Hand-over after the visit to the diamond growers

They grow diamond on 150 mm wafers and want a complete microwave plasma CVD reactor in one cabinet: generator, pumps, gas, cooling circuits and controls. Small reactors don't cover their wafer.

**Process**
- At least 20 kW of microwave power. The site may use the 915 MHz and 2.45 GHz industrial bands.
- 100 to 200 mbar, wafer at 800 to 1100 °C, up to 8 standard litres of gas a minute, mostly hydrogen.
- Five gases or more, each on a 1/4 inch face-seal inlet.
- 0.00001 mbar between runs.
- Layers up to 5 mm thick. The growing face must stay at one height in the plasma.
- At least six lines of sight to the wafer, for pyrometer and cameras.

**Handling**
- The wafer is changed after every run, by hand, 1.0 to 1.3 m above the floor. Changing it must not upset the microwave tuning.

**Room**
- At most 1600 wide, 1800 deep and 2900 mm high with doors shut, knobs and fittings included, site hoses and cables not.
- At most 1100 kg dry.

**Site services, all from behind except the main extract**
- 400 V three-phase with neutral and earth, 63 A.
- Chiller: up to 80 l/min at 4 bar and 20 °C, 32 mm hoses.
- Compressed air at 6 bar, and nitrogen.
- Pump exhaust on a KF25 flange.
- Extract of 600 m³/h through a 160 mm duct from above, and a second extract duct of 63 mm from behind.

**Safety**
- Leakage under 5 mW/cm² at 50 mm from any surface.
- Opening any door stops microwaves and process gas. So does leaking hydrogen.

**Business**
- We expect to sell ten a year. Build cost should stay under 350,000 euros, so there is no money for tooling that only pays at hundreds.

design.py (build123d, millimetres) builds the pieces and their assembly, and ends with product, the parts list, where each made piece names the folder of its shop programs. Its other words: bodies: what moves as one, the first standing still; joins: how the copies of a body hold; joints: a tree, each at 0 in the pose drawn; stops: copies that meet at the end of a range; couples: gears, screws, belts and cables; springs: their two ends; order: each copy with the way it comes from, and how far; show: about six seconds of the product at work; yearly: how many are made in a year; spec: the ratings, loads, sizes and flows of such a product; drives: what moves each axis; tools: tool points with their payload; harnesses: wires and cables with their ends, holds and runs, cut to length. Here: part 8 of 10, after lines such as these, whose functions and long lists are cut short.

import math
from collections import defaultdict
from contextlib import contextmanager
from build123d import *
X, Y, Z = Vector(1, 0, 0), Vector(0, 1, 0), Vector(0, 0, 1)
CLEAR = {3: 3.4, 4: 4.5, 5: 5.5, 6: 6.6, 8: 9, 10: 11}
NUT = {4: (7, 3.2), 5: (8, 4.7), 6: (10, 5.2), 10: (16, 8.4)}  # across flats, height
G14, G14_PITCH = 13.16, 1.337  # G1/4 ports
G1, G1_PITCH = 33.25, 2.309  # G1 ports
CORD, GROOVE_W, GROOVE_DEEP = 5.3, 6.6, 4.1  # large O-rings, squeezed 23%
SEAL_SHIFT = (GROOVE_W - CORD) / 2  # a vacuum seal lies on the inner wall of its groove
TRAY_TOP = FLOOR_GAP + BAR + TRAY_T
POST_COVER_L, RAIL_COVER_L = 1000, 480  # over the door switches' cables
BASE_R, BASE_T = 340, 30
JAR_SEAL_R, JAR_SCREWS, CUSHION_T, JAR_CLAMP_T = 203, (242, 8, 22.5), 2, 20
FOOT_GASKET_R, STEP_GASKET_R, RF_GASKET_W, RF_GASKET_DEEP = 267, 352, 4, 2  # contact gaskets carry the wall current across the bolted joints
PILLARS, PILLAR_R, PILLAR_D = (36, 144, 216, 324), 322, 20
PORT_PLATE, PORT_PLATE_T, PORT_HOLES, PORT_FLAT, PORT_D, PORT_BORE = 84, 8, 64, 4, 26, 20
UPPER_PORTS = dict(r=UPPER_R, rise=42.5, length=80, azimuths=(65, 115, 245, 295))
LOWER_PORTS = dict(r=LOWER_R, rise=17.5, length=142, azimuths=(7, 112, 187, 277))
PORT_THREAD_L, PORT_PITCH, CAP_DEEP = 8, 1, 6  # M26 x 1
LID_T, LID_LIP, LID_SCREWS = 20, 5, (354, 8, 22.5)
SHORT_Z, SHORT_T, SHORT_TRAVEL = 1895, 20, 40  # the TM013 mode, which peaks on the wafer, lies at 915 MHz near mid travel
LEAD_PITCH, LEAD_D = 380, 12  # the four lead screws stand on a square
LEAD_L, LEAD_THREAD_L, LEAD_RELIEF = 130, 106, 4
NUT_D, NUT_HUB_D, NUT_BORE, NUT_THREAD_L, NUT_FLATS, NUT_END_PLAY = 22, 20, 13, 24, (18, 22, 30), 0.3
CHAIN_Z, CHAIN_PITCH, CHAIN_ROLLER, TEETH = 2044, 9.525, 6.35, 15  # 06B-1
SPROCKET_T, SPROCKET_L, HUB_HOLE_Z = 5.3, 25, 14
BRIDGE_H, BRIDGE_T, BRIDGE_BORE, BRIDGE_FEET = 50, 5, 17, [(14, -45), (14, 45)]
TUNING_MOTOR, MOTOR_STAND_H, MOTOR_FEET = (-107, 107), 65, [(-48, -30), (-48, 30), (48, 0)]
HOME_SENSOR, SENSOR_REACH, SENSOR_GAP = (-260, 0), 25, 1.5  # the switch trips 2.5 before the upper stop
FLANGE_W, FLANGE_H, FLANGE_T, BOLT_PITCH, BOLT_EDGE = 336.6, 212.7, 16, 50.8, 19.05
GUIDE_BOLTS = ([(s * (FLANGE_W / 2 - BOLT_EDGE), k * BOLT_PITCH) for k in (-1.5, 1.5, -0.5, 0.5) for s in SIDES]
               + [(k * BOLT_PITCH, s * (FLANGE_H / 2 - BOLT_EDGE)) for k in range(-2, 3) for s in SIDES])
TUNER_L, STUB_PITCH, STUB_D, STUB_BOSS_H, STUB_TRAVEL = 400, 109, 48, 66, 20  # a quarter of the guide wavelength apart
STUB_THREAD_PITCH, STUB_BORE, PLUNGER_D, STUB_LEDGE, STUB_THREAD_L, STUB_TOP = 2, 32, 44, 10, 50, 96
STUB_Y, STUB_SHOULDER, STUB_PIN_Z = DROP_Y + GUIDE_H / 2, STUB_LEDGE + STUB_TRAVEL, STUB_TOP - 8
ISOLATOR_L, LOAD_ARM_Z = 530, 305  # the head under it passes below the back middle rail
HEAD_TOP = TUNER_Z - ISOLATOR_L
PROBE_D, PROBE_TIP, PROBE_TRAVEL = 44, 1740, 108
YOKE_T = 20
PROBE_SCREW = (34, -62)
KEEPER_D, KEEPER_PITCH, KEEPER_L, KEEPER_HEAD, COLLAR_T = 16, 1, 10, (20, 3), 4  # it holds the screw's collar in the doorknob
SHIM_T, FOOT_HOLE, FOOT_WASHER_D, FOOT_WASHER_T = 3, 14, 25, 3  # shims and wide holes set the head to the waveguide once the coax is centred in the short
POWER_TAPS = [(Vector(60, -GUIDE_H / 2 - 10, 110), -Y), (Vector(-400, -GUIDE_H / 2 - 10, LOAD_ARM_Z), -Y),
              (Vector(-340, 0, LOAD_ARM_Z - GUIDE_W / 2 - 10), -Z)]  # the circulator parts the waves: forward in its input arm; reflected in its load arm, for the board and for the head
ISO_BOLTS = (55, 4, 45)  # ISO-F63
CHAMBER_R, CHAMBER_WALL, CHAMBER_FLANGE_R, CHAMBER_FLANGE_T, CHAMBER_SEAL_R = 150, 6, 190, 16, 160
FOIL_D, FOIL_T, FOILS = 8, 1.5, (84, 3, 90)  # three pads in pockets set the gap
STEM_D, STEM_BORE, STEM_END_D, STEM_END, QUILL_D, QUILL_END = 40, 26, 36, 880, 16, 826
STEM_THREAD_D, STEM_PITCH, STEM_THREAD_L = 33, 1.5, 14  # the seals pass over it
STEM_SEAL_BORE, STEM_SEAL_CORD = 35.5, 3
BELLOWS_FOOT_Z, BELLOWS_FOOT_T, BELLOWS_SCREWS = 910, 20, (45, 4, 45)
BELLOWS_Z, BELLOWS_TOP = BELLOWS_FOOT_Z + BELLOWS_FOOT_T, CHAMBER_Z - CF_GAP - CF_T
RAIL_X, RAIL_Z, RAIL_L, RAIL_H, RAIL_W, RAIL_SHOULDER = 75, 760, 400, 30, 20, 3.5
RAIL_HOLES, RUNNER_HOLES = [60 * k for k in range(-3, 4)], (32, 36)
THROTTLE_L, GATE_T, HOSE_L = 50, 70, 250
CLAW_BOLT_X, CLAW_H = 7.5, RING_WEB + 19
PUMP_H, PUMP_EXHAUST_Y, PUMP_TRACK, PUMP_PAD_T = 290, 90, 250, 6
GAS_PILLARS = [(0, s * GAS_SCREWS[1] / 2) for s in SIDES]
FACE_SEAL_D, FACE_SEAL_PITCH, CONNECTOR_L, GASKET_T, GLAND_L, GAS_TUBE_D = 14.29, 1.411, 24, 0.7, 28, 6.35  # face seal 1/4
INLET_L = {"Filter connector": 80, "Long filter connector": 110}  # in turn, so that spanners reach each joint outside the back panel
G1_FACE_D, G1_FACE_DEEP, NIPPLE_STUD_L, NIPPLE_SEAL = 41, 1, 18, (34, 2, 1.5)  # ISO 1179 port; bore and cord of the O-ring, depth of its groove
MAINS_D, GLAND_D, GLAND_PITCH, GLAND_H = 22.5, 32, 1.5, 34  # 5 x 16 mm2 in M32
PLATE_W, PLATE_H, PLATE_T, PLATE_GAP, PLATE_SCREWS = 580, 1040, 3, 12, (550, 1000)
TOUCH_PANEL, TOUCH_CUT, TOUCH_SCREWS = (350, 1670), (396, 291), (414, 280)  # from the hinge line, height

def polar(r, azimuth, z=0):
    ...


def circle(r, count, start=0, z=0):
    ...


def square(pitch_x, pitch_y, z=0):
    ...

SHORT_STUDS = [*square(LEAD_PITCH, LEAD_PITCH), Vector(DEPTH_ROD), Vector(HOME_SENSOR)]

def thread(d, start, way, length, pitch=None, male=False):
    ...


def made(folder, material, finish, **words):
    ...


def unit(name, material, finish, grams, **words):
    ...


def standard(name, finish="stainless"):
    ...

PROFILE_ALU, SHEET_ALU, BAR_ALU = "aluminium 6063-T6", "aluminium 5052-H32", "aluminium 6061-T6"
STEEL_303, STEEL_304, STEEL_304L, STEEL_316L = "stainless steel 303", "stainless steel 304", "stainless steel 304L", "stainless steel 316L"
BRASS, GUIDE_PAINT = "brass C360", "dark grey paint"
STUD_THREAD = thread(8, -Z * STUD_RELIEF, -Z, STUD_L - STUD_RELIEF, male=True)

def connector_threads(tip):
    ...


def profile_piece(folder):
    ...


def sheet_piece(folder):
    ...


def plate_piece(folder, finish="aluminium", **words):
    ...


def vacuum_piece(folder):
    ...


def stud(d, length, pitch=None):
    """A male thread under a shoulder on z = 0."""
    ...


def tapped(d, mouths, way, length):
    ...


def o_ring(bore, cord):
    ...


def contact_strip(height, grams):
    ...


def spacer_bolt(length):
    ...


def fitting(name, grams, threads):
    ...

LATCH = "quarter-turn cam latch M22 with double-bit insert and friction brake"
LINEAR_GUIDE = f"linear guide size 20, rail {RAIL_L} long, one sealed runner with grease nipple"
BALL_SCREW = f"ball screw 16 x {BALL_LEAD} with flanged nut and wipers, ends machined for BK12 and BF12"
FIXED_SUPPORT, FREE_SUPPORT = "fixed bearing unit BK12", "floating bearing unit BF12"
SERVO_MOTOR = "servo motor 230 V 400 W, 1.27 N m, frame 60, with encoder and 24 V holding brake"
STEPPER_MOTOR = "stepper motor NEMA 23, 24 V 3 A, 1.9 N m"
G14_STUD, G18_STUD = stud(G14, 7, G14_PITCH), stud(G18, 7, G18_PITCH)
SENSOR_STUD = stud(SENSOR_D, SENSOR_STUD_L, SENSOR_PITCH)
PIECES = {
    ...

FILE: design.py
    "Post slot cover": unit(f"cover profile for groove 8, {POST_COVER_L} long", "PP", "grey plastic", 13, flexible=True),
    "Rail slot cover": unit(f"cover profile for groove 8, {RAIL_COVER_L} long", "PP", "grey plastic", 6, flexible=True),
    "Hydrogen detector": unit("through-wall hydrogen detector 24 V 2 W, 4 to 20 mA, M20, sintered head", "stainless steel 316", "stainless", 360, threads=SENSOR_STUD),
    "Gas box detector": unit("through-wall hydrogen detector 24 V 2 W with alarm output, M20, sintered head", "stainless steel 316", "stainless", 280, threads=SENSOR_STUD),
    "Air-flow switch": unit("thermal air-flow switch 24 V 1 W with relay contact, M20", "PBT-GF30", "black plastic", 90, threads=SENSOR_STUD),
    "Sensor bracket": sheet_piece("sensor_bracket"),
    "Roof collar": profile_piece("roof_collar"),
    "Detector nut": fitting("lock nut M20 x 1.5", 11, [thread(20, (0, 0, 0), Z, 5, 1.5)]),

    # Base, bell jar and cavity
    "Base": plate_piece("base", threads=tapped(8, [polar(PILLAR_R, a, BASE_T) for a in PILLARS], -Z, 15)),
    "Base water cover": plate_piece("base_water_cover"),
    "Gas ring": made("gas_ring", STEEL_316L, "stainless"),
    "Bell jar": made("bell_jar", "quartz glass", "clear"),
    "Inner jar seat": made("inner_jar_seat", "PTFE", "white plastic"),
    "Outer jar seat": made("outer_jar_seat", "PTFE", "white plastic"),
    "Jar cushion": made("jar_cushion", "silicone", "red rubber"),
    "Jar clamp": plate_piece("jar_clamp"),
    "Pillar": plate_piece("pillar", threads=[STUD_THREAD]),
    "Lower barrel": plate_piece("lower_barrel"),
    "Lower hoop": profile_piece("lower_hoop"),
    "Lower header": plate_piece("lower_header"),
    "Step ring": plate_piece("step_ring"),
    "Upper barrel": plate_piece("upper_barrel"),
    "Upper hoop": profile_piece("upper_hoop"),
    "Upper header": plate_piece("upper_header"),
    "Lower port plate": plate_piece("lower_port_plate"),
    "Lower port tube": plate_piece("lower_port_tube", threads=[thread(PORT_D, Z * LOWER_PORTS["length"], -Z, PORT_THREAD_L, PORT_PITCH, True)]),
    "Upper port plate": plate_piece("upper_port_plate"),
    "Upper port tube": plate_piece("upper_port_tube", threads=[thread(PORT_D, Z * UPPER_PORTS["length"], -Z, PORT_THREAD_L, PORT_PITCH, True)]),
    "Port cap": made("port_cap", BRASS, "brass", threads=[thread(PORT_D, -Z * CAP_DEEP, Z, CAP_DEEP - 2, PORT_PITCH)]),
    "Air screen": plate_piece("air_screen"),
    "Fan plenum": plate_piece("fan_plenum"),
    "Foot gasket": contact_strip(RF_GASKET_W, 24),
    "Step gasket": contact_strip(RF_GASKET_W, 32),
    "Air thermostat": unit("bimetal air thermostat 24 V on a stem, M8, opens at 100 C, with leads", "PPS-GF40", "black plastic", 20, threads=stud(8, 10)),
    "Jar seal": o_ring(2 * (JAR_SEAL_R - SEAL_SHIFT) - CORD, CORD),
    "Stage contact spring": contact_strip(5, 17),
    "Thermostat": unit("bimetal thermostat 24 V, opens at 70 C, with leads", "PBT-GF30", "black plastic", 12),
    "Pyrometer": unit("two-colour pyrometer 600 to 1400 C, 24 V 4 W, M26 x 1", "aluminium", "black paint", 480, threads=[thread(PORT_D, -Z * CAP_DEEP, Z, CAP_DEEP, PORT_PITCH)]),
    "Axial fan": unit("axial fan 120 x 120 x 38 with guard and speed alarm, 24 V 20 W, 310 m3/h, 210 Pa", "PBT-GF30", "black plastic", 390),
    "Screw plug": unit("hexagon screw plug G1/4 with sealing collar, DIN 910", STEEL_304, "stainless", 21, threads=stud(G14, 8, G14_PITCH)),

    # Lid, sliding short and its drive
    "Lid": plate_piece("lid"),
    "Lid bush": made("lid_bush", "PTFE", "white plastic"),
    "Short": plate_piece("short", threads=tapped(8, [p + Z * SHORT_T for p in SHORT_STUDS], -Z, SHORT_T)),
    "Short water cover": plate_piece("short_water_cover"),
    "Short sleeve": plate_piece("short_sleeve"),
    "Riser": plate_piece("riser"),
    "Lead screw": made("lead_screw", STEEL_303, "stainless", threads=[STUD_THREAD, thread(LEAD_D, Z * LEAD_L, -Z, LEAD_THREAD_L, male=True)]),
    "Lead nut": made("lead_nut", "bronze CuSn12", "bronze", threads=tapped(LEAD_D, [-Z * LID_T], Z, NUT_THREAD_L)),
    "Switch target": made("switch_target", STEEL_303, "stainless", threads=[STUD_THREAD]),
    "Depth rod": made("depth_rod", STEEL_303, "stainless", threads=[STUD_THREAD]),
    "Bridge": made("bridge", STEEL_304, "stainless"),
    "Stepper plate": made("stepper_plate", STEEL_304, "stainless"),
    "Finger strip": contact_strip(10, 80),
    "Sleeve contact spring": contact_strip(6, 9),
    "Lead bearing outer": standard("BEARING 6003", "steel"),
    "Lead bearing inner": standard("BEARING 6003", "steel"),
    "Sprocket": unit(f"sprocket 06B-1, {TEETH} hardened teeth, bore {NUT_HUB_D} with set screw hole", "steel C45", "blackened steel", 140, threads=tapped(5, [(0, 17, HUB_HOLE_Z)], -Y, 7)),
    "Motor sprocket": unit(f"sprocket 06B-1, {TEETH} hardened teeth, bore 8 with set screw hole", "steel C45", "blackened steel", 185, threads=tapped(5, [(0, 17, HUB_HOLE_Z)], -Y, 13)),
    "Chain": unit("roller chain 06B-1, 186 links, endless", "steel", "blackened steel", 760),
    "Stepper case": unit(STEPPER_MOTOR, "steel", "black paint", 1000),
    "Stepper shaft": unit(STEPPER_MOTOR, "steel", "steel", 32),
    "Bridge standoff": spacer_bolt(BRIDGE_H),
    "Motor standoff": spacer_bolt(MOTOR_STAND_H),
    "Proximity switch": fitting("inductive proximity switch M12 x 1, 24 V, flush, 4 mm on all metals, with lock nut", 30, [thread(12, (0, 0, 0), Z, SENSOR_REACH, 1, True)]),

    # Generator, waveguide and probe
    "Tuner tube": profile_piece("tuner_tube"),
    "Bend middle": profile_piece("bend_middle"),
    "Bend leg": profile_piece("bend_leg"),
    "Straight tube": profile_piece("straight_tube"),
    "Black tube": made("black_tube", PROFILE_ALU, GUIDE_PAINT),
    "Transition tube": made("transition_tube", PROFILE_ALU, GUIDE_PAINT),
    "Tapped flange": plate_piece("tapped_flange"),
    "Clear flange": plate_piece("clear_flange"),
    "Black tapped flange": plate_piece("black_tapped_flange", "black paint"),
    "Black clear flange": plate_piece("black_clear_flange", "black paint"),
    "Stub boss": plate_piece("stub_boss", threads=[thread(STUB_D, Z * STUB_BOSS_H, -Z, STUB_BOSS_H - STUB_LEDGE - 4, STUB_THREAD_PITCH)]),
    "Stub": made("stub", BRASS, "brass", threads=[thread(STUB_D, Z * STUB_SHOULDER, Z, STUB_THREAD_L, STUB_THREAD_PITCH, True)]),

    "Stub spindle": made("stub_spindle", "acetal (POM)", "white plastic"),
    "Stub contact spring": contact_strip(4, 3),
    "Tuning knob": unit("fluted knob 60, bore 16, with cross hole", "aluminium", "black paint", 120),
    "Hanger": sheet_piece("hanger"),
    "Guide boss": plate_piece("guide_boss"),
    "End plate": plate_piece("end_plate", GUIDE_PAINT),
    "Coax boss": plate_piece("coax_boss", GUIDE_PAINT),
    "Coax tube": plate_piece("coax_tube"),
    "Probe guide": made("probe_guide", "PTFE", "white plastic"),
    "Doorknob": plate_piece("doorknob", threads=[thread(KEEPER_D, (*PROBE_SCREW, -KEEPER_HEAD[1]), -Z, KEEPER_L + 2 - KEEPER_HEAD[1], KEEPER_PITCH)]),
    "Screw keeper": made("screw_keeper", BRASS, "brass", threads=[thread(KEEPER_D, -Z * KEEPER_L, Z, KEEPER_L - KEEPER_HEAD[1] - 2, KEEPER_PITCH, True)]),
    "Probe screw": made("probe_screw", STEEL_303, "stainless", threads=[thread(8, (0, 0, 0), Z, YOKE_T + PROBE_TRAVEL, male=True)]),
    "Probe knob": made("probe_knob", BRASS, "brass"),
    "Yoke": made("yoke", BRASS, GUIDE_PAINT, threads=tapped(8, [PROBE_SCREW], Z, YOKE_T)),
    "Probe quill": made("probe_quill", "copper", "copper"),
    "Probe tube": made("probe_tube", "copper", "copper"),
    "Probe tip": made("probe_tip", "copper", "copper"),
    "Probe contact spring": contact_strip(4, 3),
    "Drag screw": unit("set screw M6 x 12 with nylon tip", STEEL_304, "stainless", 2, threads=stud(6, 12)),
    "Power detector": fitting("loop probe with diode detector, 915 MHz, 60 dB, BNC", 110, stud(G14, 9, G14_PITCH)),
    "Isolator": unit("WR975 isolator with water load and three probe ports, 915 MHz, for 30 kW", "aluminium", "aluminium", 62000,
                     threads=[*tapped(10, [(*b, ISOLATOR_L) for b in GUIDE_BOLTS], -Z, FLANGE_T), *(thread(G14, mouth, -out, 10, G14_PITCH) for mouth, out in POWER_TAPS)]),
    "Magnetron head": unit("water-cooled magnetron head 915 MHz 25 kW with magnet, filament transformer and WR975 launcher", "steel and copper", "light grey paint", 130000,
                           threads=tapped(10, [(*b, HEAD_TOP - TRAY_TOP) for b in GUIDE_BOLTS], -Z, FLANGE_T)),
    "Foot shim": unit(f"laminated peel-off shim {CLEAR[6]} x {FOOT_WASHER_D} x {SHIM_T}", STEEL_304, "stainless", 11),
    "Foot screw": unit(f"cap screw M6 x 25 with captive washer {FOOT_WASHER_D} x {FOOT_WASHER_T}", STEEL_304, "stainless", 17, threads=[thread(6, -Z * FOOT_WASHER_T, -Z, 25 - FOOT_WASHER_T, male=True)]),
    "Power supply": unit("water-cooled switch-mode magnetron supply, three-phase 400 V 32 kW, output 14 kV 2.1 A", "steel and copper", "light grey paint", 120000),

    # Load chamber, stage and lift
    "Chamber shell": vacuum_piece("chamber_shell"),
    "Chamber flange": vacuum_piece("chamber_flange"),
    "Chamber floor": vacuum_piece("chamber_floor"),
    "Turbo stub": vacuum_piece("turbo_stub"),
    "KF16 stub": vacuum_piece("kf16_stub"),
    "KF25 stub": vacuum_piece("kf25_stub"),
    "Load neck": vacuum_piece("load_neck"),
    "Load flange": vacuum_piece("load_flange"),
    "Hinge lug": vacuum_piece("hinge_lug"),
    "Bolt fork": vacuum_piece("bolt_fork"),
    "Load door": plate_piece("load_door"),
    "Bellows flange": made("bellows_flange", STEEL_316L, "stainless"),
    "Bellows": made("bellows", STEEL_316L, "stainless"),
    "Bellows foot": made("bellows_foot", STEEL_316L, "stainless"),
    "Stage stem": made("stage_stem", STEEL_316L, "stainless", threads=[thread(STEM_THREAD_D, Z * (STEM_END - BELLOWS_Z), Z, STEM_THREAD_L, STEM_PITCH, True)]),
    "Stage floor": made("stage_floor", STEEL_316L, "stainless"),
    "Baffle post": made("baffle_post", STEEL_316L, "stainless"),
    "Stage baffle": made("stage_baffle", STEEL_316L, "stainless"),
    "Stage quill": made("stage_quill", STEEL_316L, "stainless"),
    "Stage cap": made("stage_cap", "copper OFHC", "copper"),
    "Water head": made("water_head", BRASS, "brass", threads=[thread(STEM_THREAD_D, -Z * STEM_THREAD_L, -Z, BELLOWS_FOOT_Z - STEM_END + 1 - STEM_THREAD_L, STEM_PITCH)]),
    "Holder": made("holder", "molybdenum", "grey steel"),
    "Lift column": plate_piece("lift_column"),
    "Lift head": plate_piece("lift_head"),
    "Lift cheek": plate_piece("lift_cheek"),
    "Carriage": plate_piece("carriage"),
    "Servo plate": plate_piece("servo_plate"),
    "Chamber seal": o_ring(2 * (CHAMBER_SEAL_R - SEAL_SHIFT) - CORD, CORD),
    "Load seal": o_ring(215, CORD),
    "Stem seal": o_ring(STEM_SEAL_BORE, STEM_SEAL_CORD),
    "Copper gasket": unit("copper gasket CF63", "copper OFHC", "copper", 38),
    "Swing bolt": unit("swing bolt DIN 444 M8 x 50", STEEL_304, "stainless", 30, threads=[thread(8, Z * 50, -Z, 32, male=True)]),
    "Star knob": unit("star knob 40 with brass bush, M8 through", "PA6-GF30", "black plastic", 28, threads=tapped(8, [(0, 0, 0)], Z, 25)),
    "Holder foil": unit(f"graphite foil disc {FOIL_D} x {FOIL_T}", "graphite", "dark grey plastic", 0.1),
    "Loading fork": made("loading_fork", STEEL_304, "stainless"),
    "Wafer": unit("seeded silicon wafer 150", "silicon", "grey steel", 27, prop=True),
    "Guide rail": unit(LINEAR_GUIDE, "hardened steel", "steel", 880),
    "Runner": unit(LINEAR_GUIDE, "hardened steel", "steel", 300, threads=tapped(5, square(*RUNNER_HOLES, RAIL_H), -Z, 6)),
    "Ball screw": unit(BALL_SCREW, "hardened steel", "steel", 600, threads=[thread(12, -Z * 44, Z, 10, 1, True)]),
    "Ball nut": unit(BALL_SCREW, "hardened steel", "steel", 210),
    "Fixed support": unit(FIXED_SUPPORT, "steel", "blackened steel", 360),
    "Fixed support race": unit(FIXED_SUPPORT, "hardened steel", "steel", 45),
    "Free support": unit(FREE_SUPPORT, "steel", "blackened steel", 290),
    "Free support race": unit(FREE_SUPPORT, "hardened steel", "steel", 13),
    "Spindle nut": unit("bearing lock nut M12 x 1", "steel C45", "blackened steel", 15, threads=[thread(12, (0, 0, 0), Z, 10, 1)]),
    "Coupling": unit("bellows coupling 40 x 44 with two slit clamp hubs, bores 14 and 10", "aluminium", "aluminium", 95),
    "Servo case": unit(SERVO_MOTOR, "aluminium and steel", "black paint", 1650),
    "Servo shaft": unit(SERVO_MOTOR, "steel", "steel", 155),

    # Pumping
    "Foreline": vacuum_piece("foreline"),
    "Backing line": vacuum_piece("backing_line"),
    "Exhaust line": vacuum_piece("exhaust_line"),
    "Pipe collar": vacuum_piece("pipe_collar"),
    "KF16 centring ring": unit("centring ring KF16 with FKM O-ring", STEEL_304, "stainless", 5),
    "KF25 centring ring": unit("centring ring KF25 with FKM O-ring", STEEL_304, "stainless", 8),
    "ISO63 centring ring": unit("centring ring ISO63 with FKM O-ring", STEEL_304, "stainless", 20),
    "KF16 seal": unit("centring ring KF16 with FKM O-ring", "rubber FKM", "black rubber", 2.6),
    "KF25 seal": unit("centring ring KF25 with FKM O-ring", "rubber FKM", "black rubber", 3.8),
    "ISO63 seal": unit("centring ring ISO63 with FKM O-ring", "rubber FKM", "black rubber", 10),
    "KF16 clamp back": unit("hinged clamp KF16 with wing nut", "aluminium", "aluminium", 30),
    "KF16 clamp front": unit("hinged clamp KF16 with wing nut", "aluminium", "aluminium", 35),
    "KF25 clamp back": unit("hinged clamp KF25 with wing nut", "aluminium", "aluminium", 38),
    "KF25 clamp front": unit("hinged clamp KF25 with wing nut", "aluminium", "aluminium", 43),
    "Claw": unit("single claw clamp ISO-K63 with bolt M8", "aluminium", "aluminium", 22),
    "Claw bolt": unit("single claw clamp ISO-K63 with bolt M8", STEEL_304, "stainless", 19, threads=[thread(8, (CLAW_BOLT_X, 0, CLAW_H), -Z, 35, male=True)]),
    "Pressure gauge": unit("capacitance gauge 1000 mbar with set-point relay, KF16, 24 V 1 W", STEEL_316L, "stainless", 330),
    "Wide-range gauge": unit("Pirani and cold-cathode gauge, KF25, 24 V 2 W", STEEL_304, "stainless", 680),
    "Vent valve": unit("solenoid vent valve KF16, 24 V 4 W, normally shut", STEEL_304, "stainless", 260),
    "Burst disc": unit("vacuum burst disc KF16 with hose tail 12, opens at 0.3 bar", STEEL_316L, "stainless", 150),
    "Hose tail": unit("hose tail 12 on KF16", STEEL_316L, "stainless", 45),
    "Throttle": unit("butterfly control valve KF25 with pressure controller, 24 V 20 W", STEEL_316L, "stainless", 1400),
    "Process valve": unit("pneumatic angle valve KF25, shut by spring", "aluminium", "aluminium", 450),
    "Backing valve": unit("pneumatic angle valve KF16, shut by spring", "aluminium", "aluminium", 280),
    "Gate valve": unit("pneumatic gate valve ISO-F63, shut by spring, with 24 V position switches", "aluminium", "aluminium", 3600,
                       threads=tapped(8, circle(*ISO_BOLTS), Z, 14) + tapped(8, circle(*ISO_BOLTS, GATE_T), -Z, 14)),
    "Turbo pump": unit("turbomolecular pump 70 l/s, ISO-K63, with drive 24 V 110 W", "aluminium", "aluminium", 2400),
    "Scroll pump": unit("dry scroll pump 17 m3/h with inert gas ballast, 230 V 400 W", "aluminium and steel", "light grey paint", 26000),
    "Backing hose": unit(f"corrugated metal hose KF16, {HOSE_L} long", STEEL_316L, "stainless", 110),
    "Pump hose": unit(f"corrugated metal hose KF25, {HOSE_L} long", STEEL_316L, "stainless", 170),
    "Pump pad": unit(f"damping pad 250 x 50 x {PUMP_PAD_T}", "rubber NBR", "black rubber", 90),

    # Gas, water and air
    "Service plate": sheet_piece("service_plate"),
    "Gas manifold": made("gas_manifold", STEEL_316L, "stainless", threads=tapped(8, GAS_PILLARS, -Z, 15)),
    "Gas line": made("gas_line", STEEL_316L, "stainless"),
    "Gas cover": sheet_piece("gas_cover"),
    "Water manifold": plate_piece("water_manifold"),
    "Riser tray": sheet_piece("riser_tray"),
    "Cross tray": sheet_piece("cross_tray"),
    "Gas connector": unit("face seal connector 1/4 male, 9/16-18 stud with O-ring", STEEL_316L, "stainless", 45, threads=connector_threads(CONNECTOR_L)),
    **{piece: unit(f"face seal connector 1/4 male, {length} long, with sintered filter and check valve, 9/16-18 stud with O-ring", STEEL_316L, "stainless", round(1.15 * length + 20), threads=connector_threads(length))
       for piece, length in INLET_L.items()},
    "Face seal gasket": unit("face seal gasket 1/4", "nickel", "nickel", 0.5),
    "Gland": unit("face seal weld gland 1/4", STEEL_316L, "stainless", 10),
    "Gland nut": unit("face seal female nut 1/4", "stainless steel 316", "stainless", 28, threads=[thread(FACE_SEAL_D, Z * 12.7, -Z, 10.7, FACE_SEAL_PITCH)]),
    "C-seal": unit("C-seal for surface mount 1.125", STEEL_316L, "stainless", 0.2),
    "Valve seal": unit("two C-seals in a retainer for surface mount 1.125", STEEL_316L, "stainless", 0.8),
    "Inlet cap": unit("protective cap 9/16-18", "HDPE", "blue plastic", 2, threads=[thread(FACE_SEAL_D, -Z * 13, Z, 13, FACE_SEAL_PITCH)]),
    "Gas valve": unit("air-operated diaphragm valve, surface mount 1.125, normally shut", STEEL_316L, "stainless", 190),
    "Flow controller": unit("digital mass flow controller, down port 1.125, 24 V 4 W", STEEL_316L, "stainless", 800),
    "Duct collar": unit("flanged duct spigot 63", STEEL_304, "stainless", 330),
    "Water nipple": unit("hose nipple G1 with O-ring collar, for hose 32", STEEL_304, "stainless", 370, threads=stud(G1, NIPPLE_STUD_L, G1_PITCH)),
    "Nipple seal": o_ring(*NIPPLE_SEAL[:2]),
    "Water fitting": fitting("push-in fitting G1/4 for hose 12", 30, G14_STUD),
    "Flow switch": unit("water flow switch 2 to 20 l/min with a limit of 45 C, 24 V, swivel stud G1/4 and push-in 12", STEEL_304, "stainless", 190, threads=G14_STUD),
    "Sensor hub": unit("passive junction box for six M12 plugs, 24 V", "PBT-GF30", "black plastic", 210),
    "Pilot valves": unit("terminal of eleven 3/2 solenoid valves in two supply zones, with bus node and regulator, 24 V 12 W", "aluminium", "grey plastic", 1500, threads=[thread(G14, (0, 0, 0), Z, 10, G14_PITCH)]),
    "Bulkhead fitting": fitting("push-in bulkhead union G1/4 for hose 6", 40, stud(G14, 22, G14_PITCH)),
    "Purge fitting": fitting("push-in fitting G1/4 for hose 10", 32, G14_STUD),
    "Purge tee": fitting("push-in run tee G1/4 for hoses 10 and 6", 60, G14_STUD),
    "Air tee": fitting("push-in run tee G1/8 for hose 6", 35, G18_STUD),
    "Air fitting": fitting("push-in fitting G1/8 for hose 6", 18, G18_STUD),
    "Check valve": unit("in-line push-in check valve for hose 10", "PBT-GF30", "black plastic", 14),

    # Controls
    "Control box": sheet_piece("control_box"),
    "Control door": sheet_piece("control_door"),
    "Mounting plate": made("mounting_plate", "galvanised steel DX51D", "zinc steel"),
    "Interlock board": made("interlock_board", "FR4", "green plastic"),
    "DIN rail": unit("top-hat rail 35 x 7.5, 450 long", "mild steel", "zinc steel", 160),
    "End bracket": unit("screw-clamp end clip for a 35 rail", "PA6", "grey plastic", 12),
    "Controller": unit("programmable controller 24 V 12 W, 14 inputs, 10 outputs, Ethernet", "PC", "dark grey plastic", 530),
    "Input module": unit("input module 24 V, 8 analogue and 8 digital", "PC", "dark grey plastic", 190),
    "Output module": unit("output module 24 V, 8 analogue and 8 digital of 2 A", "PC", "dark grey plastic", 190),
    "Stepper drive": unit("stepper drive 24 V 3 A for a 35 rail", "PC", "black plastic", 220),
    "Safety relay": unit("configurable safety switching device, three two-channel and eight single inputs, three outputs, 24 V 3 W", "PA6", "yellow plastic", 200),
    "Computer": unit("fanless rail computer 24 V 30 W", "aluminium", "grey steel", 1100),
    "Pump relay": unit("installation contactor 230 V 20 A, coil 24 V", "PA6", "light grey plastic", 130),
    "Breaker": unit("two-pole circuit breaker C6, 230 V", "PA6-GF30", "light grey plastic", 200),
    "Low-voltage supply": unit("switch-mode rail supply 230 V to 24 V 20 A", "aluminium", "aluminium", 1400),
    "Battery module": unit("uninterruptible rail supply 24 V 20 A with battery 3.4 Ah", "steel and lead", "grey paint", 3400),
    "Fuse module": unit("electronic fuse module 24 V, twelve channels of 1 to 6 A, with 0 V terminals", "PA6", "blue plastic", 220),
    "Terminal row": unit("block of twenty-four five-tier rail terminals 2.5 mm2, with bridges and screen clamps", "PA6", "grey plastic", 620),
    "Board carrier": unit("snap-in carrier for a card 120 x 72 on a 35 rail", "PA6", "green plastic", 55),
    "Neutral block": unit("insulated neutral distribution block 16 mm2, one potential, for a 35 rail", "PA6", "blue plastic", 100),
    "Earth block": unit("protective earth distribution block 16 mm2, one potential, for a 35 rail", "PA6", "green plastic", 190),
    "Contactor": unit("three-pole contactor 400 V 65 A with twin clamps; coil 24 V and mirror contact on a side block", "PA6-GF30", "grey plastic", 950),
    "Upper duct": unit("slotted wiring duct 40 x 80 with cover, self-adhesive, 450 long", "PVC", "grey plastic", 190),
    "Lower duct": unit("slotted wiring duct 80 x 80 with cover, self-adhesive, 450 long", "PVC", "grey plastic", 270),
    "Side duct": unit("slotted wiring duct 40 x 80 with cover, self-adhesive, 360 long", "PVC", "grey plastic", 150),
    "Main breaker": unit("lockable moulded-case main switch and breaker, three-pole 400 V 63 A", "PA6-GF30", "dark grey plastic", 1100),
    "Servo drive": unit("servo amplifier 230 V 400 W with safe torque off", "aluminium", "black plastic", 900),
    "Cable entry": unit("split aluminium cable entry plate 390 x 130 with set-in conductive gasket and seven strain-relief grommets", "aluminium", "aluminium", 1000),
    "Tie base": unit("self-adhesive cable tie base 28 x 28", "PA6", "white plastic", 2),
    "Plate standoff": spacer_bolt(PLATE_GAP),
    "Earth stud": unit("flanged weld stud M6 x 12", "aluminium", "aluminium", 2, threads=[thread(6, Z * 14, -Z, 12, male=True)]),
    "Cable gland": unit("cable gland M32 x 1.5 with strain relief, 18 to 25", "PA6", "grey plastic", 32, threads=stud(GLAND_D, 12, GLAND_PITCH)),
    "Gland lock nut": unit("lock nut M32 x 1.5", "PA6", "grey plastic", 6, threads=[thread(GLAND_D, (0, 0, 0), Z, 7, GLAND_PITCH)]),
    "Touch panel": unit("touch monitor 15 inch, USB-C, 20 V 25 W", "aluminium and glass", "black plastic", 4200, threads=tapped(4, square(*TOUCH_SCREWS), Z, 7.5)),
    "Stop button": unit("emergency stop mushroom head 40, twist release, M22", "PA6", "red plastic", 35, threads=stud(22, 14, 1)),
    "Contact block": unit("contact block with ring nut M22, two break contacts 24 V", "PA6", "black plastic", 30, threads=[thread(22, (0, 0, 0), Z, 14, 1)]),
    "Switch handle": unit("padlockable door-coupling rotary handle, M22", "PA6", "red plastic", 90, threads=stud(22, 14, 1.5)),
    "Lock housing": unit(LATCH, "zinc", "chrome", 35, threads=stud(22, 17, 1.5)),
    "Lock cam": unit(LATCH, "mild steel", "zinc steel", 30),
    "Ring nut": fitting("lock nut M22 x 1.5", 10, [thread(22, (0, 0, 0), Z, 5, 1.5)]),

    # Pins, nuts and screws
    "Dowel": standard("ISO2338 6x20"),
    "Hinge pin": standard("ISO2338 8x80"),
    "Fork pin": standard("ISO2338 8x32"),
    "Cross pin": standard("ISO2338 4x32"),
    "Spindle pin": standard("ISO2338 4x40"),
    "Stop pin": standard("ISO2338 4x20"),
    "Knob pin": standard("ISO2338 2x20"),
    **{f"Nut M{d}": standard(f"ISO4032 M{d}") for d in NUT},
